We need a build-it-yourself solar walking robot for our science workshops. Kids of ten and up put it together in an afternoon, take it outside, watch it walk on its own legs and bring it home. Plan on 3,000 kits a year. They get a screwdriver, a hex key and a small spanner. Nobody solders, and nobody should have to adjust the drive to get it going. The parts in the box have to cost us under €12, including whatever tooling we pay off in the first year.

In full sun on a flat table it should cover the length of an A4 sheet, 300 mm, in 30 seconds. The box will say 2 V, 0.26 W, so that's the electrical rating. Children will hold the legs still in full sun to see what happens, and nothing may burn out. Yards aren't smooth, so keep the belly at least 5 mm off the ground. It's for summer use, up to 40 °C in the shade.

They'll also grab it by the solar panel. A 10 N pull on any edge of it, with the other hand on the body, mustn't tear it off. Finished robots go home in a carton with 90 mm cube compartments, so it has to stand in one wherever the legs happen to stop. Keep it under 100 g, because postage jumps there.

The designer's answer:

## What the sun and the children ask

At 2 V and 0.26 W the supply gives 130 mA. Covering 300 mm in 30 s means 10 mm/s. The two hard jobs are to walk on that little power, and to let a ten-year-old build a gear drive that works without setting. Strength matters mainly at the roof, where 10 N is over ten times the robot's weight.

## One motor, one axle, four legs

The panel is the roof. A flat motor stands between two decks. Its worm turns a cross axle with a crank at each end. Each crank drives a front leg, and a link passes the motion to the rear leg.

| Choice | Taken | Alternative | Why it loses |
|---|---|---|---|
| Drive | one motor | one per side | another 20.5 g takes about 86 g to 107 g, over the limit, and splits 130 mA |
| Reduction | worm, 18:1 | two spur stages of 4.2:1 | a 42-tooth wheel of module 0.5 is 22 mm across; on an axle 15 mm up it leaves 4 mm under the belly |
| Rear legs | link from the front leg | second driven axle | it would lie 34.6 mm behind the first and need a gear train to reach it |
| Supply | panel straight to motor | storage capacitor | adds parts and can push more than 130 mA into a held motor |
| Body | laser-cut sheet | moulded parts | a €15,000 family mould costs €5 a kit in the first year |

## A worm mesh that nobody sets

The motor turns at about 1,620 rpm under load, so the axle makes 90 rpm. The worm's lead angle is 5.7°. With friction of 0.15 it passes about 38%, and the legs can't drive it backwards.

- Running: 0.5 mN m × 18 × 0.38 = 3.4 mN m at the axle.
- Stalled: 1.1 mN m × 18 × 0.38 = 7.5 mN m.
- Needed: the whole weight on one front foot would ask 0.85 N × 3.7 mm = 3.1 mN m. The rear feet share the weight. With friction I estimate a peak of 2.5 mN m, still to be tested.

The nominal centre distance is 7.1 mm. The motor's boss sits in a 6.1 mm hole, the side plates have 0.15 mm of play fore and aft, and the axle's seats are 2.15 mm wide. Together these move the centres between 6.9 and 7.3 mm. The teeth bottom at 6.875 mm and lose continuous contact at 7.38 mm, so this play alone neither bottoms nor parts the teeth. At the close end only 0.025 mm is left, though, and no useful backlash, so the laser's accuracy and the gear's run-out are still to be tested. They can easily use up that 0.025 mm, so the boss hole, the side plates' slots or the seats must fit closer before release.

The axle is 2 mm stainless wire. A knurl under the gear carries the torque if the nylon creeps, and the gear comes fitted. Flats on one side of the axle set two identical cranks half a turn apart.

## A step from a 3.7 mm throw

The front leg hangs on the crank and slides on a fixed stud 31.9 mm from the axle. Its foot is 15.5 mm below the crank pin, so the stride is 2 × 3.7 × (31.9 + 15.5) / 31.9 = 11 mm. The rear soles are arcs about their pivots and hold the tail at one height. The front soles have a 6 mm radius and touch ahead of the crank pin, which helps to keep the centre of mass behind the diagonal of the feet.

The rear soles drag, so I count on only 10 mm a turn. At 90 rpm that is 15 mm/s.

The link runs inboard of the legs. A sleeve on each link pin keeps it clear of the crank disc. The tops of a side's two legs pass about 3 mm apart.

## A frame that one spacer clamps

The side plates' waists are 15.1 mm tall and the spacer is 15 mm, so its two screws clamp both plates between the decks. The axle is laid in from below, where the body's weight presses the seats' closed ends onto it. Retainers close the seats and stop the side plates from lifting out.

The masts slope the panel 3° up to the rear. The body stands 3.4° nose-high with the cranks nearly level, so the panel lies almost flat to the sky.

The panel comes with an aluminium bracket glued under it for each mast, and two M2 screws 7 mm apart hold each bracket. Glued to the masts by the children, the panel would miss the 10 N for about two days, because MS polymer cures only about 3 mm a day and would lie up to 4 mm deep. On the brackets the glue is 10 mm wide, so 5 mm deep to its middle, and it cures for a week before packing.

The worst pull is at a corner, which puts 10 × 42.5 / 32 = 13.3 N on the near mast. If that mast feels it all at the panel's edge, the end of its 30 mm bracket pulls with 13.3 × 26.5 / (30² / 6) + 13.3 / 30 = 2.8 N per mm. The bracket's leg stands 4.5 mm off the middle of the glue, which sees 2.8 / 10 × (1 + 6 × 4.5 / 10) = 1.0 MPa. I allow 2 MPa. One screw carries up to 13.3 × 26.5 / 7 + 13.3 / 2 = 57 N and presses the 2 mm mast with 57 / (2 × 2) = 14 MPa. I allow 30 MPa.

## Pieces and how they are made

| Piece | Material | Process and what it asks |
|---|---|---|
| Decks, side plates, retainers, legs, links | acrylic, 2 mm | laser; flat outlines, and fits across the sheet that accept 2.2 mm |
| Crank, 2 | acetal | moulded; 1° draft on the disc, one small tool |
| Axle, 1 | stainless 304 | cut wire, knurled, flats ground |
| Link sleeve, 4 | brass C260 | parted off tube |
| Panel bracket, 2 | aluminium | stock angle 10 × 10 × 1, bought cut and drilled |
| Worm, gear | acetal, nylon | stock toy gears |
| Motor, panel, standoffs, link pins, screws, nuts | various | bought |

Acrylic cuts cleanly and doesn't swell outdoors as plywood does. Polycarbonate is tougher but chars under the laser.

## Leads, building and repair

The panel comes already soldered to the motor by two 0.7 mm leads. They run rearward past the spacer and up through the upper deck's tail notch. The notch is open at the back, so the leads lie in sideways.

The lower deck comes with the motor screwed on and the worm pressed home. Pressing takes an estimated 170 N, too much for a child. The worm goes on after the deck, because at 6 mm across it has only 0.1 mm to spare in the deck's 6.1 mm hole, and pressing swells it a little.

1. Add the spacer, side plates and upper deck to the lower deck.
2. Lay in the geared axle and screw on the retainers.
3. Drive a screw into each crank and press the cranks home.
4. Fit the standoffs, while the hexagon key has room above the deck. Then set the panel on the masts and screw on its brackets.
5. Fit each side's linked pair of legs, the collars and the nuts. Back the lock nuts off half a turn.

Legs and links unscrew for repair. The panel unscrews too, once the legs are off, but stays on its leads.

## Check against the brief

- **300 mm in 30 s:** to be tested; 20 s expected.
- **2 V, 0.26 W:** met by the panel's rating.
- **Legs held in full sun:** to be tested; the panel itself limits the current, but into a held motor it can give slightly more than the rated 0.13 A. The winding's temperature has to be measured at that current and 40 °C.
- **Belly 5 mm up:** met; just under 8 mm at the rear lugs with the cranks nearly level, which is the lowest case.
- **10 N on the panel's edge:** to be tested; the glue comes cured, and it and the bracket screws hold by calculation, but a pull test must confirm the whole frame.
- **90 mm cube:** met; 69 mm wide, and at most about 70 mm long and 80 mm high with the nose raised.
- **Under 100 g:** met; the pieces add up to about 86 g.
- **40 °C:** to be tested. The panel glue is good to 90 °C. The hot-melt drops that hold the leads are weaker under a hot black panel, so they need a grade that stays firm at the panel's temperature in the sun, still to be measured.
- **Built in an afternoon with hand tools, no soldering, no adjusting of the drive:** no soldering is met; the time is to be tested, and so is the mesh, which has no useful backlash at its closest. The worm comes pressed home; the hardest push left is about 50 N on each crank. An ordinary single-size spanner won't do: the flats it has to hold measure 4, 4.7 and 5.5 mm, so the kit needs a stepped or adjustable one.
- **€12:** not costed. The panel brackets add to it, and so does the work of gluing them and fitting the motor and worm before packing. One sheet thickness, stock gears, a single small mould and no circuit board serve it. Every part, that work and the crank's mould must be priced for 3,000 kits before release.

Two weak spots remain. Acrylic can crack in a fall onto paving; drop tests must show whether the legs and masts need an impact-modified grade. There is also no slipping clutch: 10 N forced onto a crank pin puts 10 × 3.7 / 4.5 = 8 N on one nylon tooth. That bends its root with about 8 / (2 × 0.5 × 0.31) = 26 MPa, which must be checked against warm, damp nylon; if it's too much, the gear must be wider or the drive must slip.

design.py (build123d, millimetres) builds the pieces and their assembly, and ends with product, the parts list, where each made piece names the folder of its shop programs. Its other words: bodies: what moves as one, the first standing still; joins: how the copies of a body hold; joints: a tree, each at 0 in the pose drawn; loops: pins that close a linkage; couples: gears, screws, belts and cables; cables: drawn only; order: each copy with the way it comes from, and how far; show: about six seconds of the product at work; along: threaded on before the wire is fixed; yearly: how many are made in a year; spec: the ratings, loads, sizes and flows of such a product; drives: what moves each axis.

FILE: design.py
"""Solar walking robot kit: one motor and a worm turn a crank axle, which works two legs on each side."""
from math import acos, asin, atan2, cos, degrees, dist, pi, radians, sin, sqrt, tan

from build123d import *


# Body sizes count from the motor's axis on top of the lower deck: x across, y to the rear, z up. Pairs are (y, z).
SHEET = 2  # all plates
SHEET_TOL = 0.2  # extruded acrylic, ISO 7823-2; slots, link pins, crank bosses and the axle's end play all take the thickest sheet
SLOT_PLAY = SHEET_TOL + 0.1
M3_HOLE = 3.2
M2_HOLE = 2.2
M2_PILOT = 1.7  # the thin screws form their own thread in side plates and cranks

# Decks
DECK_W = 40
SPACER_L = 15
DECK_GAP = SPACER_L + 0.1  # the side plates' waist is a little taller than the spacer, so its screws clamp them between the decks
DECK_TAIL = 38.5
DECK_CORNER = 2
INNER_CORNER = 0.8
TAIL_NOTCH_W, TAIL_NOTCH_Y = 18, 29.5
UPPER_NOSE, UPPER_CHEEK = -18.5, -13.5  # the bowed front edge, at the middle and at the sides
LOWER_NOSE, LOWER_CHEEK = -22.5, -17.5
NOSE_NOTCH_W, NOSE_NOTCH_Y = 16, -17.5
WINDOW_W, WINDOW_FRONT, WINDOW_REAR = 10, -2, 14
SPACER_Y = 20
PILOT_PLAY, KEEL_PLAY = 0.1, 0.15  # the lower deck locates the motor's boss, and the side plates fore and aft

# Side plates
SIDE_X = 15  # inner face
WAIST_FRONT_LOW, WAIST_FRONT_HIGH, WAIST_REAR = -16, -12, 35.5  # the part between the decks
MAST_FRONT, MAST_REAR, MAST_KNEE = -3, 19.5, 28
MAST_TOP_FRONT, MAST_TOP = 5.5, 48.5
ROOF_SLOPE = 3
LOUVRE_W, LOUVRE_ANGLE = 2.2, 35
LOUVRES = [((9.5, 28.5), 10), ((10, 35.5), 13)]  # middle, length
KEEL_FRONT, KEEL_REAR = -13, 33  # the part that passes through the lower deck
KEEL_Z = -5  # between the two lugs
AXLE_LUG_REAR, AXLE_LUG_Z = 4.5, -14.5
PIVOT_LUG_FRONT, PIVOT_LUG_Z = 17, -13.5
LUG_CORNER = 2
SEAT_W = 2.15  # the axle's open seats

# Axle retainers: a rail under each edge of the lower deck, with a lug at each screw
RETAINER_FRONT, RETAINER_REAR, RETAINER_Z = -12.5, 24, -15.5
SCOOP_FRONT, SCOOP_REAR, SCOOP_RAMP, SCOOP_Z = 3, 19, 3, -12  # between the lugs
RETAINER_SCREWS = [(0.8, -11), (21, -9.5)]
FORK_W, FORK_PAST = 2.4, 0.5  # the fork only keeps the axle from dropping out

# Worm stage: stock toy gears of module 0.5, 20 degrees, 18 to 1
MODULE, PRESSURE_ANGLE, TEETH = 0.5, 20, 18
BACKLASH = 0.08  # drawn all off the worm's thread
GEAR_W, GEAR_HUB_D, GEAR_HUB_L = 2, 4, 2.2
GEAR_BORE, WORM_BORE = 1.95, 1.95  # stock bores for 2 mm shafts: both come fitted, the worm pressed home once the motor is on the lower deck, whose hole it might not pass
WORM_PITCH_D, WORM_L = 5, 6
WORM_LEAD = pi * MODULE
# The mesh needs no setting: with all the play of pilot, keels and seats the centres lie 6.9 to 7.3 apart,
# where the teeth bottom at 6.875 and the contact ratio falls to 1 at 7.38.
MESH_ALLOWANCE = 0.1
CENTRES = (WORM_PITCH_D + MODULE * TEETH) / 2 + MESH_ALLOWANCE
DRAFT = 1
LEAD_IN = 0.3
TOOTH_FILLET, HUB_FILLET = 0.12, 0.5

# Axle and cranks
AXLE = (-CENTRES, -10)
AXLE_D, AXLE_L = 2, 50
AXLE_FLAT, AXLE_FLAT_L = 0.3, 5.8  # a flat at each end, square to the throw, clocks the cranks half a turn apart
KNURL_L = GEAR_W  # a straight knurl in the axle's middle, under the teeth, carries the gear's torque; the hub centres it on the plain wire
KNURL_D, KNURL_PITCH, KNURL_DEPTH = 2.15, 0.5, 0.12  # DIN 82 RAA: over the crests, pitch, pressed into the wire; the axle is drawn plain there
THROW = 3.7
CRANK_X = 25.5  # inner face of the disc
CRANK_D, CRANK_T = 11.4, 1.5
CRANK_HUB_D, CRANK_HUB_L = 3.9, 6
CRANK_BOSS_D, CRANK_BOSS_L = 3.8, 2.5
CRANK_BORE = 2.15  # slips onto the axle and its flat before the press begins
RIBBED_BORE, RIB_L, FLUTES, FLUTE_D, FLUTE_DEPTH = 1.9, 2, 6, 0.9, 0.12  # crush ribs at the bore's floor take about 50 N to press
COLLAR_AF, COLLAR_L, COLLAR_BORE = 5, 2, 2.1

# Legs and links
GUIDE = (0.5, 21)  # stud in the front leg's slot
PIVOT = (27.5, -7.5)  # stud of the rear leg
LEG_PLAY = 0.15  # on each side of a leg
FRONT_FOOT, FRONT_TOP, FRONT_LINK = 15.5, 49, 12.5  # from the crank pin
GUIDE_SLOT_FROM, GUIDE_SLOT_TO = 19, 41.5
REAR_FOOT, REAR_TOP, REAR_LINK = 15.5, 52.5, 25.5  # from the pivot
LEG_W, LEG_WIDEST_AT, FOOT_W, LEG_TOP_W = 15.5, 16, 10, 8.5
FRONT_SOLE_R = 6
FOOT_CORNER, LEG_TOP_CORNER = 2.5, 1.5
CRANK_PIN_HOLE, STUD_HOLE = 4.1, 3.3
LINK_L, LINK_TAIL = 33, 8  # the tops of a side's two legs stay 3.1 apart, and 1 with all play taken up
LINK_W, LINK_TAIL_W = 8.4, 5
POST_HOLE = 4.2
SLEEVE_D, SLEEVE_WALL, SLEEVE_L = 5, 0.4, 2.3  # keeps the link inboard of the crank

# 300-size solar motor
MOTOR_D, MOTOR_H = 24.4, 12.3
MOTOR_BOSS_D, MOTOR_BOSS_H = 6, 1.2
MOTOR_SHAFT_D, MOTOR_SHAFT_L = 2, 12  # the worm is pressed on against a flat face, and so stops flush with the shaft's end
MOTOR_SCREW_X, MOTOR_THREAD_L = 8.5, 3  # two M2 at 17 mm
MOTOR_TAG_X, MOTOR_TAG_Y, MOTOR_TAG_Z = 3.5, 13.2, 11
MOTOR_WALL, MOTOR_CAP_DROP, MOTOR_BRUSH_R, MOTOR_VENT_R = 0.6, 0.3, 7.5, 6
CAP_NOTCH_W, CAP_NOTCH_L = 1.2, 3.5

# Solar panel
PANEL_W, PANEL_T, PANEL_BOARD, PANEL_BORDER = 53, 2.5, 0.8, 3.5
PANEL_Y = (MAST_TOP_FRONT + MAST_REAR) / 2  # centred on the masts
FINGERS, FINGER_PITCH, FINGER_W, BUS_Y, BUS_W = 27, 1.65, 0.12, 21, 0.8
BUS_DASHES, BUS_PITCH, BUS_DASH_L = 6, 7.8, 5.8
CELL_T, GRID_T, SOLDER_T = 0.3, 0.1, 0.8  # cells and grid lie under clear epoxy, and are drawn flush with it
PAD_X, PAD_Y, PAD_D = 23.5, 21, 4  # solder pads on its back
DAB_D, DAB_H = 7.5, 2.2  # clear glue over each pad holds the lead
LEAD_D, LEAD_LEAN = 0.7, 20
# Panel brackets: angles glued on and cured before the kit is packed. 10 N on the panel's corner asks 1 MPa of the glue, and it bears 2.
GLUE_BED = 0.3
BRACKET_L, BRACKET_W, BRACKET_T = 30, 10, 1
BRACKET_SCREW_Y, BRACKET_SCREW_Z, BRACKET_SCREW_L = 3.5, 5, 6  # from the bracket's middle, below the mast's top edge, length
BRACKET_HOLE, BRACKET_PLAY = 2.4, 0.1  # the brackets slip over masts of the thickest sheet

# Fasteners: ISO metric M3 and M2
M3, M2 = 3, 2
# The studs end just inside their lock nuts, with two full turns in the nylon ring; a leg drags on its nut with under 0.5 mN m.
STANDOFF_AF, STANDOFF_L, STUD_L, STANDOFF_THREAD_L = 4.7, 10, 6, 6
FRAME_SCREW_L, FRAME_HEAD_D, FRAME_HEAD_H = 6, 5.2, 1.9
BUTTON_D, BUTTON_H, BUTTON_RIM, BUTTON_TOP_D = 5.7, 1.65, 0.3, 2.6
SOCKET_AF, SOCKET_DEPTH = 2, 1.1  # the standoffs' screws take a hexagon key, which has room between the side plates
THIN_SCREW_L, RETAINER_SCREW_L, MOTOR_SCREW_L, THIN_HEAD_D, THIN_HEAD_H = 9, 9, 4, 3.4, 1.3
POST_D, POST_L, POST_HEAD_D, POST_HEAD_T, POST_SCREW_L = 4, 7, 8.6, 1, 4

CRANK_ANGLE = 188  # right crank, from the rearward direction

SIDES = RIGHT, LEFT = 1, -1
UPPER_Z = DECK_GAP + SHEET
WORM_Z = -MOTOR_SHAFT_L
STANDOFF_X = SIDE_X + SHEET
BRACKET_X = STANDOFF_X + BRACKET_PLAY
LEG_X = STANDOFF_X + STANDOFF_L + LEG_PLAY
COLLAR_X = CRANK_X + CRANK_T + CRANK_BOSS_L
POST_PLAY = (POST_L - 2 * SHEET - SLEEVE_L) / 4  # on each side of leg, sleeve and link
POST_X = LEG_X + SHEET + POST_PLAY  # under the outer head
LINK_X = POST_X - POST_L + POST_PLAY
ON_FLOOR = Align.CENTER, Align.CENTER, Align.MIN
HANGING = Align.CENTER, Align.CENTER, Align.MAX


def corners(sketch, *points):
    """The sketch's vertices nearest to these points."""
    return [sketch.vertices().sort_by_distance((*p, 0))[0] for p in points]


def deck_outline(nose, cheek, slot_front, slot_rear, end_play):
    """What both decks share: bowed nose, notched tail, the side plates' slots and the spacer's hole."""
    half, notch = DECK_W / 2, TAIL_NOTCH_W / 2
    with BuildSketch() as outline:
        with BuildLine():
            ThreePointArc((-half, cheek), (0, nose), (half, cheek))
            Polyline((half, cheek), (half, DECK_TAIL), (notch, DECK_TAIL), (notch, TAIL_NOTCH_Y), (-notch, TAIL_NOTCH_Y),
                     (-notch, DECK_TAIL), (-half, DECK_TAIL), (-half, cheek))
        make_face()
        fillet(corners(outline, *[(s * x, y) for s in SIDES for x, y in ((half, cheek), (half, DECK_TAIL), (notch, DECK_TAIL))]), DECK_CORNER)
        fillet(corners(outline, *[(s * notch, TAIL_NOTCH_Y) for s in SIDES]), INNER_CORNER)
        with Locations(*[(s * (SIDE_X + SHEET / 2), (slot_front + slot_rear) / 2) for s in SIDES]):
            Rectangle(SHEET + SLOT_PLAY, slot_rear - slot_front + end_play, mode=Mode.SUBTRACT)
        with Locations((0, SPACER_Y)):
            Circle(M3_HOLE / 2, mode=Mode.SUBTRACT)
    return outline.sketch


def make_lower_deck():
    outline = deck_outline(LOWER_NOSE, LOWER_CHEEK, KEEL_FRONT, KEEL_REAR, KEEL_PLAY)
    with BuildPart() as deck:
        with BuildSketch() as plan:
            add(outline)
            with Locations((0, NOSE_NOTCH_Y)):
                Rectangle(NOSE_NOTCH_W, DECK_W, align=(Align.CENTER, Align.MAX), mode=Mode.SUBTRACT)
            fillet(corners(plan, *[(s * NOSE_NOTCH_W / 2, y) for s in SIDES for y in (NOSE_NOTCH_Y, LOWER_NOSE)]), INNER_CORNER)
            Circle((MOTOR_BOSS_D + PILOT_PLAY) / 2, mode=Mode.SUBTRACT)  # centres the motor's boss
            with Locations(*[(s * MOTOR_SCREW_X, 0) for s in SIDES]):
                Circle(M2_HOLE / 2, mode=Mode.SUBTRACT)
        extrude(amount=SHEET)
    return deck.part


def make_upper_deck():
    outline = deck_outline(UPPER_NOSE, UPPER_CHEEK, MAST_FRONT, MAST_REAR, SLOT_PLAY)
    with BuildPart() as deck:
        with BuildSketch():
            add(outline)
            with Locations((0, (WINDOW_FRONT + WINDOW_REAR) / 2)):
                RectangleRounded(WINDOW_W, WINDOW_REAR - WINDOW_FRONT, INNER_CORNER, mode=Mode.SUBTRACT)
        extrude(amount=SHEET)
    return deck.part


def roof_z(y):
    """Height of the mast's top edge, which rises to the rear."""
    return MAST_TOP + (y - PANEL_Y) * tan(radians(ROOF_SLOPE))


def bracket_holes():
    """The panel bracket's screws in the mast, set out square to its sloping top edge."""
    c, s = cos(radians(ROOF_SLOPE)), sin(radians(ROOF_SLOPE))
    return [(PANEL_Y + y * c + BRACKET_SCREW_Z * s, MAST_TOP + y * s - BRACKET_SCREW_Z * c) for y in (BRACKET_SCREW_Y, -BRACKET_SCREW_Y)]


def make_side_plate():
    lugs = [(KEEL_FRONT, AXLE_LUG_Z), (AXLE_LUG_REAR, AXLE_LUG_Z), (AXLE_LUG_REAR, KEEL_Z),
            (PIVOT_LUG_FRONT, KEEL_Z), (PIVOT_LUG_FRONT, PIVOT_LUG_Z), (KEEL_REAR, PIVOT_LUG_Z)]
    top = [(MAST_REAR, roof_z(MAST_REAR)), (MAST_TOP_FRONT, roof_z(MAST_TOP_FRONT))]
    knee = (MAST_FRONT, MAST_KNEE)
    with BuildPart() as plate:
        with BuildSketch() as side:
            Polygon(*lugs, (KEEL_REAR, 0), (WAIST_REAR, 0), (WAIST_REAR, DECK_GAP), (MAST_REAR, DECK_GAP), *top, knee,
                    (MAST_FRONT, DECK_GAP), (WAIST_FRONT_HIGH, DECK_GAP), (WAIST_FRONT_LOW, 0), (KEEL_FRONT, 0), align=None)
            fillet(corners(side, *lugs, knee), LUG_CORNER)
            fillet(corners(side, *top), INNER_CORNER)
            with Locations(GUIDE, PIVOT):
                Circle(M3_HOLE / 2, mode=Mode.SUBTRACT)
            with Locations(*RETAINER_SCREWS, *bracket_holes()):
                Circle(M2_PILOT / 2, mode=Mode.SUBTRACT)
            SlotCenterPoint((AXLE[0], AXLE_LUG_Z), AXLE, SEAT_W, mode=Mode.SUBTRACT)  # the axle is laid in from below
            for middle, length in LOUVRES:
                with Locations(middle):
                    RectangleRounded(length, LOUVRE_W, 0.5, rotation=LOUVRE_ANGLE, mode=Mode.SUBTRACT)
        extrude(amount=SHEET)
    return plate.part


def make_axle_retainer():
    """Its fork crosses the side plate's open seat, and its top edge keeps the side plate in the lower deck."""
    top = -SHEET - SLOT_PLAY
    ends = [(RETAINER_REAR, top), (RETAINER_FRONT, top)]
    lugs = [(RETAINER_FRONT, RETAINER_Z), (SCOOP_FRONT, RETAINER_Z), (SCOOP_FRONT + SCOOP_RAMP, SCOOP_Z),
            (SCOOP_REAR - SCOOP_RAMP, SCOOP_Z), (SCOOP_REAR, RETAINER_Z), (RETAINER_REAR, RETAINER_Z)]
    with BuildPart() as retainer:
        with BuildSketch() as side:
            Polygon(*ends, *lugs, align=None)
            fillet(corners(side, *ends, *lugs), LUG_CORNER)
            SlotCenterPoint((RETAINER_FRONT, AXLE[1]), (AXLE[0] + FORK_PAST, AXLE[1]), FORK_W, mode=Mode.SUBTRACT)
            with Locations(*RETAINER_SCREWS):
                Circle(M2_HOLE / 2, mode=Mode.SUBTRACT)
        extrude(amount=SHEET)
    return retainer.part


def leg_outline(foot, top, sole_r):
    """A barrel-shaped blade along y, with an arc for its sole; the pin that carries it lies at the origin."""
    heel = sole_r - foot - sqrt(sole_r ** 2 - (FOOT_W / 2) ** 2)
    with BuildSketch() as outline:
        with BuildLine():
            ThreePointArc((-FOOT_W / 2, heel), (0, -foot), (FOOT_W / 2, heel))
            for s in SIDES:
                ThreePointArc((s * FOOT_W / 2, heel), (s * LEG_W / 2, LEG_WIDEST_AT), (s * LEG_TOP_W / 2, top))
            Line((-LEG_TOP_W / 2, top), (LEG_TOP_W / 2, top))
        make_face()
        fillet(corners(outline, *[(s * FOOT_W / 2, heel) for s in SIDES]), FOOT_CORNER)
        fillet(corners(outline, *[(s * LEG_TOP_W / 2, top) for s in SIDES]), LEG_TOP_CORNER)
    return outline.sketch


def make_front_leg():
    outline = leg_outline(FRONT_FOOT, FRONT_TOP, FRONT_SOLE_R)
    with BuildPart() as leg:
        with BuildSketch():
            add(outline)
            Circle(CRANK_PIN_HOLE / 2, mode=Mode.SUBTRACT)
            with Locations((0, FRONT_LINK)):
                Circle(POST_HOLE / 2, mode=Mode.SUBTRACT)
            with Locations((0, (GUIDE_SLOT_FROM + GUIDE_SLOT_TO) / 2)):
                SlotOverall(GUIDE_SLOT_TO - GUIDE_SLOT_FROM, STUD_HOLE, rotation=90, mode=Mode.SUBTRACT)
        extrude(amount=SHEET)
    return leg.part


def make_rear_leg():
    outline = leg_outline(REAR_FOOT, REAR_TOP, REAR_FOOT)
    with BuildPart() as leg:
        with BuildSketch():
            add(outline)
            Circle(STUD_HOLE / 2, mode=Mode.SUBTRACT)
            with Locations((0, REAR_LINK)):
                Circle(POST_HOLE / 2, mode=Mode.SUBTRACT)
        extrude(amount=SHEET)
    return leg.part


def make_link():
    """Along x from the front pin; its tail runs on past the rear pin."""
    half, end = LINK_W / 2, LINK_L + LINK_TAIL
    tail = [(LINK_L, -half), (end, -LINK_TAIL_W / 2), (end, LINK_TAIL_W / 2), (LINK_L, half)]
    with BuildPart() as link:
        with BuildSketch() as side:
            with BuildLine():
                Polyline((0, -half), *tail, (0, half))
                ThreePointArc((0, half), (-half, 0), (0, -half))
            make_face()
            fillet(corners(side, tail[0], tail[3]), 2 * LINK_W)
            fillet(corners(side, tail[1], tail[2]), LEG_TOP_CORNER)
            with Locations((0, 0), (LINK_L, 0)):
                Circle(POST_HOLE / 2, mode=Mode.SUBTRACT)
        extrude(amount=SHEET)
    return link.part


def make_link_sleeve():
    with BuildPart() as sleeve:
        Cylinder(SLEEVE_D / 2, SLEEVE_L, align=ON_FLOOR)
        Hole(SLEEVE_D / 2 - SLEEVE_WALL)
    return sleeve.part


def make_axle():
    with BuildPart() as axle:
        Cylinder(AXLE_D / 2, AXLE_L)
        chamfer(axle.edges().filter_by(GeomType.CIRCLE), LEAD_IN)
        with Locations(*[(0, AXLE_D - AXLE_FLAT, s * AXLE_L / 2) for s in SIDES]):
            Box(AXLE_D, AXLE_D, 2 * AXLE_FLAT_L, mode=Mode.SUBTRACT)
    return axle.part


def make_gear():
    pitch = MODULE * TEETH / 2
    base, tip, root = pitch * cos(radians(PRESSURE_ANGLE)), pitch + MODULE, pitch - 1.25 * MODULE

    def flank(r, side):
        involute = lambda a: tan(a) - a
        angle = pi / (2 * TEETH) + involute(radians(PRESSURE_ANGLE)) - involute(acos(min(base / r, 1)))
        return r * cos(angle), side * r * sin(angle)

    with BuildSketch() as tooth:
        with BuildLine():
            for s in SIDES:
                Line((0, 0), flank(base, s))
                Spline(*[flank(base + (tip - base) * (k / 5) ** 2, s) for k in range(6)])
            ThreePointArc(flank(tip, 1), (tip, 0), flank(tip, -1))
        make_face()
    with BuildPart() as gear:
        with BuildSketch() as wheel:
            Circle(root)
            with PolarLocations(0, TEETH):
                add(tooth.sketch)
            fillet(wheel.vertices().filter_by(lambda v: abs(dist((v.X, v.Y), (0, 0)) - root) < 0.01), TOOTH_FILLET)
        extrude(amount=GEAR_W)
        with Locations((0, 0, GEAR_W)):
            Cone(GEAR_HUB_D / 2, GEAR_HUB_D / 2 - GEAR_HUB_L * tan(radians(DRAFT)), GEAR_HUB_L, align=ON_FLOOR)
        fillet(gear.faces().filter_by(Plane.XY).sort_by(Axis.Z)[1].inner_wires()[0].edges(), HUB_FILLET)
        Hole(GEAR_BORE / 2)
        chamfer(gear.edges().filter_by(GeomType.CIRCLE).group_by(Axis.Z)[0].sort_by(SortBy.RADIUS)[0], LEAD_IN)
    return gear.part


def make_worm():
    """Single start, right-handed; the groove passes +x at z = 0."""
    pitch = WORM_PITCH_D / 2
    tip, root = pitch + MODULE, pitch - 1.25 * MODULE
    half_gap = lambda r: (WORM_LEAD / 2 + BACKLASH) / 2 + (r - pitch) * tan(radians(PRESSURE_ANGLE))
    bore = WORM_BORE / 2
    with BuildPart() as groove:
        with BuildLine() as turn:
            Helix(WORM_LEAD, WORM_LEAD, pitch)
        with BuildSketch(Plane.XZ) as gap:
            Polygon((root, -half_gap(root)), (tip + 0.1, -half_gap(tip + 0.1)), (tip + 0.1, half_gap(tip + 0.1)), (root, half_gap(root)), align=None)
            fillet(gap.vertices().group_by(Axis.X)[0], TOOTH_FILLET)
        sweep(path=turn.line, is_frenet=True)
    with BuildPart() as worm:
        with BuildSketch(Plane.XZ):
            Polygon((bore, LEAD_IN), (bore + LEAD_IN, 0), (tip - LEAD_IN, 0), (tip, LEAD_IN), (tip, WORM_L - LEAD_IN), (tip - LEAD_IN, WORM_L),
                    (bore + LEAD_IN, WORM_L), (bore, WORM_L - LEAD_IN), align=None)
        revolve(axis=Axis.Z)
        for k in range(-1, round(WORM_L / WORM_LEAD) + 1):
            with Locations((0, 0, k * WORM_LEAD)):
                add(groove.part, mode=Mode.SUBTRACT)
    return worm.part


def make_crank():
    """A disc on z = 0 with its hub below, and the boss that carries the leg above, toward +x. The bore's flat lies toward +y."""
    slope = tan(radians(DRAFT))
    floor = AXLE_L / 2 - CRANK_X  # the axle's end stops on it
    flat, under = AXLE_D / 2 - AXLE_FLAT, (Align.CENTER, Align.MIN)
    with BuildPart() as crank:
        Cone(CRANK_D / 2, CRANK_D / 2 - CRANK_T * slope, CRANK_T, align=ON_FLOOR)
        Cone(CRANK_HUB_D / 2 - CRANK_HUB_L * slope / 1.5, CRANK_HUB_D / 2, CRANK_HUB_L, align=HANGING)
        fillet(crank.faces().filter_by(Plane.XY).sort_by(Axis.Z)[1].inner_wires()[0].edges(), HUB_FILLET)
        with Locations((THROW, 0, 0)):
            Cylinder(THIN_HEAD_D / 2 + 0.02, CRANK_HUB_L, align=HANGING, mode=Mode.SUBTRACT)  # the screw's head seats flat
        with Locations((THROW, 0, CRANK_T)):
            Cone(CRANK_BOSS_D / 2, CRANK_BOSS_D / 2 - CRANK_BOSS_L * slope / 1.5, CRANK_BOSS_L, align=ON_FLOOR)
        chamfer(crank.edges().group_by(Axis.Z)[-1], LEAD_IN)
        with Locations((THROW, 0, 0)):
            Hole(M2_PILOT / 2)
        with BuildSketch(Plane.XY.offset(floor)):
            Circle(RIBBED_BORE / 2)
            with PolarLocations((RIBBED_BORE - FLUTE_D) / 2 + FLUTE_DEPTH, FLUTES):
                Circle(FLUTE_D / 2)  # flutes leave narrow ribs standing on the shaft
            with Locations((0, flat)):
                Rectangle(AXLE_D, AXLE_D, align=under, mode=Mode.SUBTRACT)
        extrude(amount=-RIB_L, mode=Mode.SUBTRACT)
        with BuildSketch(Plane.XY.offset(floor - RIB_L)):
            Circle(CRANK_BORE / 2)
            with Locations((0, flat + (CRANK_BORE - AXLE_D) / 2)):
                Rectangle(AXLE_D, AXLE_D, align=under, mode=Mode.SUBTRACT)
        extrude(amount=-CRANK_HUB_L, mode=Mode.SUBTRACT)
        with Locations((0, 0, -CRANK_HUB_L)):
            Cone(AXLE_D / 2 + LEAD_IN, AXLE_D / 2 - 1.5 * LEAD_IN, 2.5 * LEAD_IN, align=ON_FLOOR, mode=Mode.SUBTRACT)
    return crank.part


def make_motor():
    """Its face lies on z = 0 and the can stands above it."""
    with BuildPart() as motor:
        Cylinder(MOTOR_D / 2, MOTOR_H, align=ON_FLOOR)
        fillet(motor.faces().sort_by(Axis.Z)[0].edges(), 0.9)
        Cylinder(MOTOR_BOSS_D / 2, MOTOR_BOSS_H, align=HANGING)
        Cylinder(MOTOR_SHAFT_D / 2 + 0.02, 2 * (MOTOR_H - 1), mode=Mode.SUBTRACT)
        with Locations(*[(s * MOTOR_SCREW_X, 0, 0) for s in SIDES]):
            Cylinder(M2 / 2, MOTOR_THREAD_L, align=ON_FLOOR, mode=Mode.SUBTRACT)
        with Locations((0, 0, MOTOR_H)):
            Cylinder(MOTOR_D / 2 - MOTOR_WALL, MOTOR_CAP_DROP, align=HANGING, mode=Mode.SUBTRACT)  # the end cap sits inside the can's rim
        with Locations((0, 0, MOTOR_H - MOTOR_CAP_DROP)):
            Cone(2.9, 2.5, 1.1, align=ON_FLOOR)  # rear bearing
            with PolarLocations(MOTOR_BRUSH_R, 2):
                Cone(1.9, 1.6, 0.6, align=ON_FLOOR)  # brush holders
            with PolarLocations(MOTOR_VENT_R, 4, start_angle=45):
                Cylinder(0.6, 1, align=HANGING, mode=Mode.SUBTRACT)  # vents
            with PolarLocations(MOTOR_D / 2 - MOTOR_WALL - CAP_NOTCH_W, 2):
                Box(CAP_NOTCH_W, CAP_NOTCH_L, 1, align=HANGING, mode=Mode.SUBTRACT)  # notches at the cap's rim
        with Locations(*[(s * MOTOR_TAG_X, MOTOR_TAG_Y, MOTOR_TAG_Z) for s in SIDES]):
            Box(1.4, 2.5, 0.4, align=(Align.CENTER, Align.MAX, Align.CENTER))  # solder tags
    return motor.part


def make_motor_shaft():
    with BuildPart() as shaft:
        with Locations((0, 0, -MOTOR_SHAFT_L)):
            Cylinder(MOTOR_SHAFT_D / 2, MOTOR_SHAFT_L + MOTOR_H - 1.1, align=ON_FLOOR)
        chamfer(shaft.edges().group_by(Axis.Z)[0], 0.2)
    return shaft.part


def cell_face():
    with BuildSketch() as cell:
        Rectangle(PANEL_W - 2 * PANEL_BORDER, PANEL_W - 2 * PANEL_BORDER)
    return cell.sketch


def conductor_grid():
    """The cell's fine fingers run fore and aft, from one dashed bus strip near the rear edge."""
    span = PANEL_W - 2 * PANEL_BORDER - 1
    with BuildSketch() as grid:
        with GridLocations(FINGER_PITCH, 0, FINGERS, 1):
            Rectangle(FINGER_W, span)
        with Locations((0, BUS_Y)):
            Rectangle(span, FINGER_W)
            with GridLocations(BUS_PITCH, 0, BUS_DASHES, 1):
                Rectangle(BUS_DASH_L, BUS_W)
    return grid.sketch


def make_solar_panel():
    """A black board under a cushion of epoxy."""
    cell = cell_face()
    with BuildPart() as panel:
        for plane, mode in ((Plane.XZ, Mode.ADD), (Plane.YZ, Mode.INTERSECT)):
            with BuildSketch(plane):
                with BuildLine():
                    half, flat = PANEL_W / 2, PANEL_W / 2 - PANEL_BORDER + 0.2
                    Polyline((-half, PANEL_BOARD), (-half, 0), (half, 0), (half, PANEL_BOARD))
                    Line((-flat, PANEL_T), (flat, PANEL_T))
                    for s in SIDES:
                        TangentArc((s * flat, PANEL_T), (s * half, PANEL_BOARD), tangent=(s, 0))
                make_face()
            extrude(amount=PANEL_W / 2, both=True, mode=mode)
        with BuildSketch(Plane.XY.offset(PANEL_T)):
            add(cell)
        extrude(amount=-CELL_T, mode=Mode.SUBTRACT)
    return panel.part


def make_panel_cells():
    cell, grid = cell_face(), conductor_grid()
    with BuildPart() as cells:
        with BuildSketch(Plane.XY.offset(PANEL_T)):
            add(cell)
        extrude(amount=-CELL_T)
        with BuildSketch(Plane.XY.offset(PANEL_T)):
            add(grid)
        extrude(amount=-GRID_T, mode=Mode.SUBTRACT)
    return cells.part


def make_panel_conductors():
    grid = conductor_grid()
    with BuildPart() as conductors:
        with BuildSketch(Plane.XY.offset(PANEL_T)):
            add(grid)
        extrude(amount=-GRID_T)
        with Locations(*[(s * PAD_X, PAD_Y, 0) for s in SIDES]):
            Cone(PAD_D / 4, PAD_D / 2, SOLDER_T, align=HANGING)  # pads with their solder
    return conductors.part


def make_panel_bracket():
    """An angle along y: its flange lies on the mast's top edge at z = 0, and its leg hangs outside the mast, from x = 0."""
    inner = BRACKET_T - BRACKET_W
    with BuildPart() as bracket:
        with BuildSketch(Plane.XZ):
            Polygon((inner, 0), (0, 0), (0, inner), (BRACKET_T, inner), (BRACKET_T, BRACKET_T), (inner, BRACKET_T), align=None)
        extrude(amount=BRACKET_L / 2, both=True)
        fillet(bracket.edges().filter_by(Axis.X).group_by(Axis.Z)[0], LUG_CORNER)
        with Locations(*[Pos(0, s * BRACKET_SCREW_Y, -BRACKET_SCREW_Z) * Rot(0, 90, 0) for s in SIDES]):
            Cylinder(BRACKET_HOLE / 2, 3 * BRACKET_T, mode=Mode.SUBTRACT)
    return bracket.part


def make_panel_glue():
    """The bed of glue on a bracket's flange, in the bracket's own place."""
    with BuildPart() as glue:
        with Locations((BRACKET_T - BRACKET_W / 2, 0, BRACKET_T)):
            Box(BRACKET_W, BRACKET_L, GLUE_BED, align=ON_FLOOR)
    return glue.part


def make_lead_dab():
    """A drop of glue that hangs under z = 0, over a solder pad; the lead leaves it leaning toward -x."""
    ball = (DAB_D ** 2 / 4 + DAB_H ** 2) / (2 * DAB_H)
    with BuildPart() as dab:
        with Locations((0, 0, ball - DAB_H)):
            Sphere(ball)
        split(bisect_by=Plane.XY, keep=Keep.BOTTOM)
        Cone(PAD_D / 4, PAD_D / 2, SOLDER_T, align=HANGING, mode=Mode.SUBTRACT)
        with Locations(Pos(0, 0, -SOLDER_T) * Rot(0, LEAD_LEAN, 0)):
            Cylinder(LEAD_D / 2 + 0.05, 2 * DAB_H, mode=Mode.SUBTRACT)
    return dab.part


def hexagon(across_flats, height, bevel):
    """Hexagon bar on z = 0, with turned ends that cut its corners."""
    with BuildPart() as bar:
        Cylinder(0.59 * across_flats, height, align=ON_FLOOR)
        chamfer(bar.edges().filter_by(GeomType.CIRCLE), bevel)
        with BuildSketch():
            RegularPolygon(across_flats / 2, 6, major_radius=False)
        extrude(amount=height, mode=Mode.INTERSECT)
    return bar.part


def make_leg_standoff():
    bar = hexagon(STANDOFF_AF, STANDOFF_L, 0.4)
    with BuildPart() as standoff:
        add(bar)
        Cylinder(M3 / 2, STANDOFF_THREAD_L, align=ON_FLOOR, mode=Mode.SUBTRACT)
        with Locations((0, 0, STANDOFF_L)):
            Cylinder(M3 / 2, STUD_L, align=ON_FLOOR)
        chamfer(standoff.edges().group_by(Axis.Z)[-1], 0.3)
    return standoff.part


def make_deck_spacer():
    bar = hexagon(STANDOFF_AF, SPACER_L, 0.4)
    with BuildPart() as spacer:
        add(bar)
        Hole(M3 / 2)
    return spacer.part


def make_lock_nut():
    """ISO 10511 M3."""
    bar = hexagon(5.5, 2.4, 0.45)
    with BuildPart() as nut:
        add(bar)
        with Locations((0, 0, 2.4)):
            Cylinder(2.6, 1.6, align=ON_FLOOR)
        fillet(nut.edges().group_by(Axis.Z)[-1], 0.7)
        Hole(M3 / 2)
    return nut.part


def make_crank_collar():
    """An ISO 4032 M2.5 nut keeps the leg on the boss. Its thread only slips over the M2 screw, so it is drawn at its minor diameter."""
    bar = hexagon(COLLAR_AF, COLLAR_L, 0.4)
    with BuildPart() as collar:
        add(bar)
        Hole(COLLAR_BORE / 2)
    return collar.part


def make_small_nut():
    """ISO 4032 M2."""
    bar = hexagon(4, 1.6, 0.3)
    with BuildPart() as nut:
        add(bar)
        Hole(M2 / 2)
    return nut.part


def cross_screw(d, length, head_d, head_h, crown, point):
    """A cross-recessed screw: the head stands on z = 0, the shank points down."""
    with BuildPart() as screw:
        Cylinder(head_d / 2, head_h, align=ON_FLOOR)
        fillet(screw.edges().group_by(Axis.Z)[-1], crown)
        Cylinder(d / 2, length, align=HANGING)
        chamfer(screw.edges().group_by(Axis.Z)[0], point)
        for plane in (Plane.XZ, Plane.YZ):
            with BuildSketch(plane):
                Polygon((-0.47 * d, head_h), (-0.12 * d, head_h - d / 2), (0.12 * d, head_h - d / 2), (0.47 * d, head_h), align=None)
            extrude(amount=0.1 * d, both=True, mode=Mode.SUBTRACT)
    return screw.part


def make_frame_screw():
    return cross_screw(M3, FRAME_SCREW_L, FRAME_HEAD_D, FRAME_HEAD_H, 1.2, 0.3)


def make_standoff_screw():
    """ISO 7380 M3."""
    with BuildPart() as screw:
        with BuildSketch(Plane.XZ):
            with BuildLine():
                Polyline((BUTTON_TOP_D / 2, BUTTON_H), (0, BUTTON_H), (0, 0), (BUTTON_D / 2, 0), (BUTTON_D / 2, BUTTON_RIM))
                RadiusArc((BUTTON_TOP_D / 2, BUTTON_H), (BUTTON_D / 2, BUTTON_RIM), M3)
            make_face()
        revolve(axis=Axis.Z)
        Cylinder(M3 / 2, FRAME_SCREW_L, align=HANGING)
        chamfer(screw.edges().group_by(Axis.Z)[0], 0.3)
        with BuildSketch(Plane.XY.offset(BUTTON_H)):
            RegularPolygon(SOCKET_AF / 2, 6, major_radius=False)
        extrude(amount=-SOCKET_DEPTH, mode=Mode.SUBTRACT)
    return screw.part


def make_thin_screw():
    return cross_screw(M2, THIN_SCREW_L, THIN_HEAD_D, THIN_HEAD_H, 0.7, 0.4)


def make_retainer_screw():
    return cross_screw(M2, RETAINER_SCREW_L, THIN_HEAD_D, THIN_HEAD_H, 0.7, 0.6)


def make_bracket_screw():
    return cross_screw(M2, BRACKET_SCREW_L, THIN_HEAD_D, THIN_HEAD_H, 0.7, 0.6)


def make_motor_screw():
    return cross_screw(M2, MOTOR_SCREW_L, THIN_HEAD_D, THIN_HEAD_H, 0.7, 0.2)


def make_binding_screw():
    return cross_screw(M3, POST_SCREW_L, POST_HEAD_D, POST_HEAD_T, 0.6, 0.3)


def make_binding_post():
    with BuildPart() as post:
        Cylinder(POST_HEAD_D / 2, POST_HEAD_T, align=ON_FLOOR)
        fillet(post.edges().group_by(Axis.Z)[-1], 0.6)
        Cylinder(POST_D / 2, POST_L, align=HANGING)
        chamfer(post.edges().group_by(Axis.Z)[0], 0.15)
        with Locations((0, 0, -1)):
            Cylinder(M3 / 2, POST_L, align=HANGING, mode=Mode.SUBTRACT)
    return post.part


# The linkage, seen from the right. Angles count from the rearward direction, upward.
def step(point, length, angle):
    return point[0] + length * cos(radians(angle)), point[1] + length * sin(radians(angle))


def bearing(a, b):
    return degrees(atan2(b[1] - a[1], b[0] - a[0]))


CRANK = {RIGHT: CRANK_ANGLE, LEFT: CRANK_ANGLE - 180}
CRANK_PIN = {s: step(AXLE, THROW, CRANK[s]) for s in SIDES}
FRONT_LEAN = {s: bearing(CRANK_PIN[s], GUIDE) for s in SIDES}
FRONT_PIN = {s: step(CRANK_PIN[s], FRONT_LINK, FRONT_LEAN[s]) for s in SIDES}
SPAN = {s: dist(PIVOT, FRONT_PIN[s]) for s in SIDES}
REAR_LEAN = {s: bearing(PIVOT, FRONT_PIN[s]) - degrees(acos((SPAN[s] ** 2 + REAR_LINK ** 2 - LINK_L ** 2) / (2 * SPAN[s] * REAR_LINK))) for s in SIDES}
REAR_PIN = {s: step(PIVOT, REAR_LINK, REAR_LEAN[s]) for s in SIDES}
LINK_PINS = [(s, pin[s]) for s in SIDES for pin in (FRONT_PIN, REAR_PIN)]
STUDS = [(s, stud) for s in SIDES for stud in (GUIDE, PIVOT)]
RETAINER_HOLES = [(s, hole) for s in SIDES for hole in RETAINER_SCREWS]
WORM_TURN = -90 - 360 * (AXLE[1] - WORM_Z) / WORM_LEAD  # a groove faces the gear

FRONT_SOLES = [step(CRANK_PIN[s], FRONT_SOLE_R - FRONT_FOOT, FRONT_LEAN[s]) for s in SIDES]  # the centres of their arcs
PITCH = max(bearing(sole, PIVOT) - degrees(asin((REAR_FOOT - FRONT_SOLE_R) / dist(sole, PIVOT))) for sole in FRONT_SOLES)  # nose up
TILT = Rot(-PITCH, 0, 0)
BODY = Pos(0, 0, REAR_FOOT - (TILT * Pos(0, *PIVOT)).position.Z) * TILT  # the soles stand on the floor
ROOF = BODY * Pos(0, PANEL_Y, roof_z(PANEL_Y)) * Rot(ROOF_SLOPE, 0, 0)
PANEL = ROOF * Pos(0, 0, BRACKET_T + GLUE_BED)
BRACKET = {s: ROOF * Pos(s * BRACKET_X, 0, 0) * Rot(0, 0, 90 - 90 * s) for s in SIDES}
FLIP = Rot(180, 0, 0)


def across(x, point=(0, 0), angle=0):
    """A place on the body whose z runs to the right."""
    return BODY * Plane.YZ.offset(x).location * Pos(*point) * Rot(0, 0, angle)


def upright(side, x, point=(0, 0), angle=0):
    """The place of a plate whose inner face lies x from the middle."""
    return across(x if side == RIGHT else -x - SHEET, point, angle)


def outward(side, x, point, angle=0):
    """A place x from the middle whose z points away from the body."""
    return across(side * x, point, angle) * (Rot(0, 0, 0) if side == RIGHT else FLIP)


def at(x, y, z, frame=BODY):
    return list((frame * Pos(x, y, z)).position)


def way(x, y, z):
    return at(x, y, z, TILT)

if __name__ == "__main__":
    side_plate, axle_retainer, crank, crank_collar = make_side_plate(), make_axle_retainer(), make_crank(), make_crank_collar()
    front_leg, rear_leg, link, link_sleeve = make_front_leg(), make_rear_leg(), make_link(), make_link_sleeve()
    leg_standoff, lock_nut, small_nut = make_leg_standoff(), make_lock_nut(), make_small_nut()
    frame_screw, standoff_screw, thin_screw, motor_screw = make_frame_screw(), make_standoff_screw(), make_thin_screw(), make_motor_screw()
    binding_post, binding_screw, retainer_screw = make_binding_post(), make_binding_screw(), make_retainer_screw()
    panel_glue, lead_dab = make_panel_glue(), make_lead_dab()
    panel_bracket, bracket_screw = make_panel_bracket(), make_bracket_screw()
    assembly = Compound(children=[
        BODY * Pos(0, 0, -SHEET) * make_lower_deck(),  # Lower deck-1
        BODY * Pos(0, 0, DECK_GAP) * make_upper_deck(),  # Upper deck-1
        *[upright(s, SIDE_X) * side_plate for s in SIDES],  # Side plate
        *[upright(s, STANDOFF_X) * axle_retainer for s in SIDES],  # Axle retainer
        BODY * Pos(0, SPACER_Y, (DECK_GAP - SPACER_L) / 2) * make_deck_spacer(),  # Deck spacer-1
        BODY * Pos(0, SPACER_Y, -SHEET) * FLIP * frame_screw,  # Frame screw-1
        BODY * Pos(0, SPACER_Y, UPPER_Z) * frame_screw,  # Frame screw-2
        *[outward(s, SIDE_X, stud) * FLIP * standoff_screw for s, stud in STUDS],  # Standoff screw
        *[outward(s, STANDOFF_X, stud) * leg_standoff for s, stud in STUDS],  # Leg standoff
        *[outward(s, LEG_X + SHEET + LEG_PLAY, stud) * lock_nut for s, stud in STUDS],  # Lock nut
        BODY * make_motor(),  # Motor-1
        BODY * make_motor_shaft(),  # Motor shaft-1
        *[BODY * Pos(s * MOTOR_SCREW_X, 0, -SHEET) * FLIP * motor_screw for s in SIDES],  # Motor screw
        BODY * Pos(0, 0, WORM_Z) * Rot(0, 0, WORM_TURN) * make_worm(),  # Worm-1
        across(0, AXLE, CRANK_ANGLE) * make_axle(),  # Axle-1
        across(GEAR_W / 2, AXLE) * FLIP * make_gear(),  # Gear-1
        *[outward(s, CRANK_X, AXLE, CRANK[s]) * crank for s in SIDES],  # Crank
        *[outward(s, CRANK_X, CRANK_PIN[s]) * FLIP * thin_screw for s in SIDES],  # Thin screw
        *[outward(s, COLLAR_X, CRANK_PIN[s]) * crank_collar for s in SIDES],  # Crank collar
        *[outward(s, COLLAR_X + COLLAR_L, CRANK_PIN[s]) * small_nut for s in SIDES],  # Small nut
        *[outward(s, STANDOFF_X + SHEET, hole) * retainer_screw for s, hole in RETAINER_HOLES],  # Retainer screw
        *[upright(s, LEG_X, CRANK_PIN[s], FRONT_LEAN[s] - 90) * front_leg for s in SIDES],  # Front leg
        *[upright(s, LEG_X, PIVOT, REAR_LEAN[s] - 90) * rear_leg for s in SIDES],  # Rear leg
        *[upright(s, LINK_X, FRONT_PIN[s], bearing(FRONT_PIN[s], REAR_PIN[s])) * link for s in SIDES],  # Link
        *[outward(s, POST_X, pin) * binding_post for s, pin in LINK_PINS],  # Binding post
        *[outward(s, POST_X - POST_L, pin) * FLIP * binding_screw for s, pin in LINK_PINS],  # Binding screw
        *[outward(s, (LINK_X + SHEET + LEG_X - SLEEVE_L) / 2, pin) * link_sleeve for s, pin in LINK_PINS],  # Link sleeve
        *[BRACKET[s] * panel_bracket for s in SIDES],  # Panel bracket
        *[outward(s, BRACKET_X + BRACKET_T, hole) * bracket_screw for s in SIDES for hole in bracket_holes()],  # Bracket screw
        *[BRACKET[s] * panel_glue for s in SIDES],  # Panel glue
        PANEL * make_solar_panel(),  # Solar panel-1
        PANEL * make_panel_cells(),  # Panel cells-1
        PANEL * make_panel_conductors(),  # Panel conductors-1
        *[PANEL * Pos(s * PAD_X, PAD_Y, 0) * Rot(0, 0, 90 - 90 * s) * lead_dab for s in SIDES],  # Lead dab
    ])

NAME = {RIGHT: "right", LEFT: "left"}
COPY = {RIGHT: 1, LEFT: 2}  # a side's copy of the pieces that come in pairs
FRONT = {RIGHT: 1, LEFT: 3}  # and of those that come in fours
REAR = {RIGHT: 2, LEFT: 4}
ACROSS, UP, DOWN = [1, 0, 0], way(0, 0, 1), way(0, 0, -1)
YELLOW = {"material": "acrylic", "finish": "#f8d51c plastic"}
MOTOR = "small brushed DC solar motor 300, 2 V, 1800 rpm, 0.13 A"
SOLAR = "small solar panel 2 V 0.26 W 130 mA, 53 x 53 x 2.5, epoxy"


def thread(male, d, pitch, z0, z1, x=0):
    return {"male": male, "d": d, "pitch": pitch, "from": [x, 0, z0], "to": [x, 0, z1]}


def link_pin(k):
    return [f"Binding post-{k}", f"Binding screw-{k}", f"Link sleeve-{k}"]


def put(copies, source, travel):
    return {"put": copies, "from": source, "travel": travel}


def crank_steps(s):
    """The screw is driven into the bare crank, which is then pressed home on the axle by the middle of its disc.
    It stays fast in the thread that it has formed, so its nut later runs on with no driver on the head."""
    n = COPY[s]
    return [{"group": f"{NAME[s]} crank", "steps": [{"put": [f"Crank-{n}"]}, put([f"Thin screw-{n}"], [-s, 0, 0], 16)]},
            put([f"@{NAME[s]} crank"], [s, 0, 0], 10)]


def standoff_steps(s):
    """One side's standoffs go on before the panel, while the hexagon key has room above the deck."""
    pins = FRONT[s], REAR[s]
    return [
        put([f"Standoff screw-{k}" for k in pins], [-s, 0, 0], 10),
        put([f"Leg standoff-{k}" for k in pins], [s, 0, 0], 12)]


def leg_steps(s):
    """One side's legs are pinned to their link and hung on the crank's boss and the studs.
    The lock nuts are run down against the legs, and backed off half a turn so that the legs swing freely."""
    n, pins, out, inside = COPY[s], (FRONT[s], REAR[s]), [s, 0, 0], [-s, 0, 0]
    return [
        {"group": f"{NAME[s]} legs", "steps": [
            {"put": [f"Front leg-{n}", f"Rear leg-{n}"]},
            put([f"Binding post-{k}" for k in pins], out, 12),
            put([f"Link sleeve-{k}" for k in pins], inside, 10),
            put([f"Link-{n}"], inside, 10),
            put([f"Binding screw-{k}" for k in pins], inside, 10)]},
        put([f"@{NAME[s]} legs"], out, 20),
        put([f"Crank collar-{n}"], out, 10),
        put([f"Small nut-{n}"], out, 10),
        put([f"Lock nut-{k}" for k in pins], out, 10)]


def lead(side, colour, *bow):
    """From the motor's tag past the spacer, up through the tail notch to the panel's pad."""
    return {"d": LEAD_D, "finish": colour, "through": [
        ["frame", at(side * MOTOR_TAG_X, MOTOR_TAG_Y, MOTOR_TAG_Z), way(0, 1, 0)],
        ["frame", at(side * 5, SPACER_Y + 4, MOTOR_TAG_Z), way(side * 0.1, 1, 0.05)],
        *[["frame", at(*point), way(*heading)] for point, heading in bow],
        ["frame", at(side * PAD_X, PAD_Y, -SOLDER_T, PANEL), way(side * tan(radians(LEAD_LEAN)), 0, 1)]]}


product = {
    "name": "Solar walking robot kit",
    "yearly": 3000,
    "pieces": {
        "Lower deck": {"folder": "lower_deck", **YELLOW},
        "Upper deck": {"folder": "upper_deck", **YELLOW},
        "Side plate": {"folder": "side_plate", **YELLOW},
        "Axle retainer": {"folder": "axle_retainer", **YELLOW},
        "Front leg": {"folder": "front_leg", **YELLOW},
        "Rear leg": {"folder": "rear_leg", **YELLOW},
        "Link": {"folder": "link", **YELLOW},
        "Link sleeve": {"folder": "link_sleeve", "material": "brass C260", "finish": "brass"},
        "Axle": {"folder": "axle", "material": "stainless steel 304", "finish": "stainless steel"},
        "Crank": {"folder": "crank", "material": "acetal (POM)", "finish": "#efe6d2 plastic"},
        "Gear": {"bought": "toy spur gear, module 0.5, 18 teeth, 2 wide, with hub, bore 1.95, nylon", "material": "PA6", "finish": "#efe6d2 plastic", "grams": 0.15},
        "Worm": {"bought": "toy worm, module 0.5, single start, right-handed, 6 x 6, bore 1.95, acetal", "material": "acetal (POM)", "finish": "#efe6d2 plastic", "grams": 0.14},
        "Motor": {"bought": MOTOR, "material": "steel", "finish": "zinc steel", "grams": 20,
                  "threads": [thread(False, 2, 0.4, 0, MOTOR_THREAD_L, s * MOTOR_SCREW_X) for s in SIDES]},
        "Motor shaft": {"bought": MOTOR, "material": "steel", "finish": "steel", "grams": 0.5},
        "Solar panel": {"bought": SOLAR, "material": "fibreglass and epoxy", "finish": "#26262a plastic", "grams": 7.6},
        "Panel cells": {"bought": SOLAR, "material": "silicon", "finish": "#474858 plastic", "grams": 1.2},
        "Panel conductors": {"bought": SOLAR, "material": "tinned copper", "finish": "tinned", "grams": 0.2},
        "Lead dab": {"bought": "clear hot-melt glue, one drop", "material": "hot-melt glue", "finish": "clear", "grams": 0.05},
        "Panel bracket": {"bought": "aluminium angle 10 x 10 x 1, black anodised, cut 30 long, with two 2.4 holes", "material": "aluminium", "finish": "#26262a plastic", "grams": 1.5},
        "Bracket screw": {"bought": "cross-recessed small pan head thread-forming screw M2 x 6, black", "material": "steel", "finish": "blackened steel", "grams": 0.2,
                          "threads": [thread(True, 2, -0.4, 0, -BRACKET_SCREW_L)]},
        "Panel glue": {"bought": "clear MS polymer glue, solvent-free, to 90 C, one bed, cured before packing", "material": "MS polymer glue", "finish": "clear", "grams": 0.13},
        "Deck spacer": {"bought": "hexagon standoff M3 x 15, female-female, 4.7 across flats, brass", "material": "brass", "finish": "brass", "grams": 1.7,
                        "threads": [thread(False, 3, 0.5, end, SPACER_L / 2) for end in (0, SPACER_L)]},
        "Leg standoff": {"bought": "male-female hexagon standoff M3 x 10 + 6, 4.7 across flats, brass", "material": "brass", "finish": "brass", "grams": 1.6,
                         "threads": [thread(False, 3, 0.5, 0, STANDOFF_THREAD_L), thread(True, 3, 0.5, STANDOFF_L, STANDOFF_L + STUD_L)]},
        "Frame screw": {"bought": "cross-recessed small pan head screw M3 x 6, black", "material": "steel", "finish": "blackened steel", "grams": 0.5,
                        "threads": [thread(True, 3, 0.5, 0, -FRAME_SCREW_L)]},
        "Standoff screw": {"bought": "ISO7380 M3x6", "finish": "blackened steel"},
        "Thin screw": {"bought": "cross-recessed small pan head screw M2 x 9, black", "material": "steel", "finish": "blackened steel", "grams": 0.25,
                       "threads": [thread(True, 2, -0.4, 0, CRANK_X - COLLAR_X), thread(True, 2, 0.4, CRANK_X - COLLAR_X, -THIN_SCREW_L)]},
        "Retainer screw": {"bought": "cross-recessed small pan head thread-forming screw M2 x 9, black", "material": "steel", "finish": "blackened steel", "grams": 0.25,
                           "threads": [thread(True, 2, -0.4, 0, -RETAINER_SCREW_L)]},
        "Motor screw": {"bought": "cross-recessed small pan head screw M2 x 4, nickel plated", "material": "steel", "finish": "nickel", "grams": 0.15,
                        "threads": [thread(True, 2, 0.4, 0, -MOTOR_SCREW_L)]},
        "Lock nut": {"bought": "ISO10511 M3", "finish": "zinc steel"},
        "Small nut": {"bought": "ISO4032 M2", "finish": "blackened steel"},
        "Crank collar": {"bought": "hexagon nut M2.5, black, as a collar on an M2 screw", "material": "steel", "finish": "blackened steel", "grams": 0.28},
        "Binding post": {"bought": "Chicago screw barrel 4 x 7, M3, flat head 8.6, brass plated", "material": "steel", "finish": "brass", "grams": 0.8,
                         "threads": [thread(False, 3, 0.5, -POST_L, -1)]},
        "Binding screw": {"bought": "cross-recessed Chicago screw M3 x 4, flat head 8.6, brass plated", "material": "steel", "finish": "brass", "grams": 0.6,
                          "threads": [thread(True, 3, 0.5, 0, -POST_SCREW_L)]},
    },
    "bodies": {
        "frame": ["Lower deck-1"],
        "rotor": ["Motor shaft-1", "Worm-1"],
        "axle": ["Axle-1", "Gear-1", "Crank-1", "Crank-2", "Thin screw-1", "Thin screw-2", "Crank collar-1", "Crank collar-2", "Small nut-1", "Small nut-2"],
        **{f"{NAME[s]} front leg": [f"Front leg-{COPY[s]}", *link_pin(FRONT[s])] for s in SIDES},
        **{f"{NAME[s]} rear leg": [f"Rear leg-{COPY[s]}", *link_pin(REAR[s])] for s in SIDES},
        **{f"{NAME[s]} link": [f"Link-{COPY[s]}"] for s in SIDES},
    },
    "joins": [
        ["Worm-1", "Motor shaft-1", "press"], ["Gear-1", "Axle-1", "press"], ["Crank-1", "Axle-1", "press"], ["Crank-2", "Axle-1", "press"],
        *[[f"Panel glue-{n}", other, "glue"] for n in COPY.values() for other in (f"Panel bracket-{n}", "Solar panel-1")],
        *[[f"Lead dab-{n}", "Solar panel-1", "glue"] for n in COPY.values()],
        ["Panel cells-1", "Solar panel-1", "glue"],
    ],
    # Worm, crank and crank pins turn without end. Link pins and rear pivots have no range of their own: the loops swing them about 16 and 14 degrees.
    "joints": [
        {"name": "crank", "type": "hinge", "on": "frame", "moves": "axle", "at": at(0, *AXLE), "axis": ACROSS},
        {"name": "worm", "type": "hinge", "on": "frame", "moves": "rotor", "at": at(0, 0, 0), "axis": UP},
        *[{"name": f"{NAME[s]} crank pin", "type": "hinge", "on": "axle", "moves": f"{NAME[s]} front leg",
           "at": at(s * (LEG_X + SHEET / 2), *CRANK_PIN[s]), "axis": ACROSS} for s in SIDES],
        *[{"name": f"{NAME[s]} link pin", "type": "hinge", "on": f"{NAME[s]} front leg", "moves": f"{NAME[s]} link",
           "at": at(s * (LINK_X + SHEET / 2), *FRONT_PIN[s]), "axis": ACROSS} for s in SIDES],
        *[{"name": f"{NAME[s]} rear pivot", "type": "hinge", "on": "frame", "moves": f"{NAME[s]} rear leg",
           "at": at(s * (LEG_X + SHEET / 2), *PIVOT), "axis": ACROSS} for s in SIDES],
    ],
    "loops": [
        *[{"between": [f"{NAME[s]} front leg", "frame"], "type": "slot", "at": at(s * (LEG_X + SHEET / 2), *GUIDE), "axis": ACROSS,
           "along": way(0, *step((0, 0), 1, FRONT_LEAN[s]))} for s in SIDES],
        *[{"between": [f"{NAME[s]} link", f"{NAME[s]} rear leg"], "at": at(s * (LINK_X + SHEET / 2), *REAR_PIN[s]), "axis": ACROSS} for s in SIDES],
    ],
    "couples": [{"follows": "worm", "drive": "crank", "ratio": -TEETH, "between": ["Worm-1", "Gear-1"]}],
    # The motor gives 0.5 mN m running and 1.1 mN m on the panel's whole current; the worm passes 38% of it, 18 times over.
    # Walking asks 2.5 mN m of the crank at most, and makes 10 to 11 mm a turn.
    "drives": [{"joint": "crank", "by": ["Motor-1", "Motor shaft-1"], "rated": 0.0034, "peak": 0.0075, "speed": 540}],
    # One rail: the panel, 2 V and 130 mA in full sun, straight on the motor (up to 60 mA walking, 130 mA stalled).
    # Red lead: plus pad to the motor's left tag. Black lead: minus pad to its right tag. Both are 30 AWG, soldered.
    # There is no driver, switch, brake or sensor: shade stops it, and the worm holds the legs.
    "cables": [
        lead(LEFT, "#8c1218 plastic", ((-5.5, 33, 17), (-0.1, 0.4, 1)), ((-12, 35, 32), (-0.65, 0, 1))),
        lead(RIGHT, "black plastic", ((8, 33, 16), (0.4, 0.5, 1)), ((17, 35, 26), (0.8, 0, 1))),
    ],
    "order": [
        # The lower deck comes with the motor screwed on and the worm pressed home: the first four steps are done before packing
        {"put": ["Lower deck-1"]},
        put(["Motor-1", "Motor shaft-1"], UP, 20),
        put(["Motor screw-1", "Motor screw-2"], DOWN, 15),
        put(["Worm-1"], DOWN, 15),
        put(["Deck spacer-1"], UP, 20),
        put(["Frame screw-1"], DOWN, 15),
        put(["Side plate-1", "Side plate-2"], UP, 32),
        put(["Upper deck-1"], UP, 35),
        put(["Frame screw-2"], UP, 35),
        {"group": "geared axle", "steps": [{"put": ["Axle-1"]}, put(["Gear-1"], [-1, 0, 0], 32)]},
        {"put": ["@geared axle"], "path": [[-5, 0, 0], way(0, 0, -15)]},  # laid in beside the worm, then slid into mesh
        *[put([f"Axle retainer-{COPY[s]}"], [s, 0, 0], 15) for s in SIDES],
        *[put([f"Retainer screw-{k}" for k in (FRONT[s], REAR[s])], [s, 0, 0], 20) for s in SIDES],
        *crank_steps(RIGHT),
        *crank_steps(LEFT),
        *standoff_steps(RIGHT),
        *standoff_steps(LEFT),
        # The panel comes with its brackets glued on, and on the motor's leads, which are laid into the tail notch as it goes on
        {"group": "panel", "steps": [
            {"put": ["Solar panel-1", "Panel cells-1", "Panel conductors-1"]},
            put(["Lead dab-1", "Lead dab-2"], [0, 0, -1], 5),
            put(["Panel glue-1", "Panel glue-2"], [0, 0, -1], 5),
            put(["Panel bracket-1", "Panel bracket-2"], [0, 0, -1], 10)]},
        put(["@panel"], [0, 0, 1], 15),
        *[put([f"Bracket screw-{k}" for k in (FRONT[s], REAR[s])], [s, 0, 0], 20) for s in SIDES],
        *leg_steps(RIGHT),
        *leg_steps(LEFT),
    ],
    "show": [{"move": {"crank": 1440}, "seconds": 6, "steady": True}],
    "spec": {"size": [73, 62, 78], "grams": 86, "volts": 2, "watts": 0.26, "use": "toy, outdoor"},
}
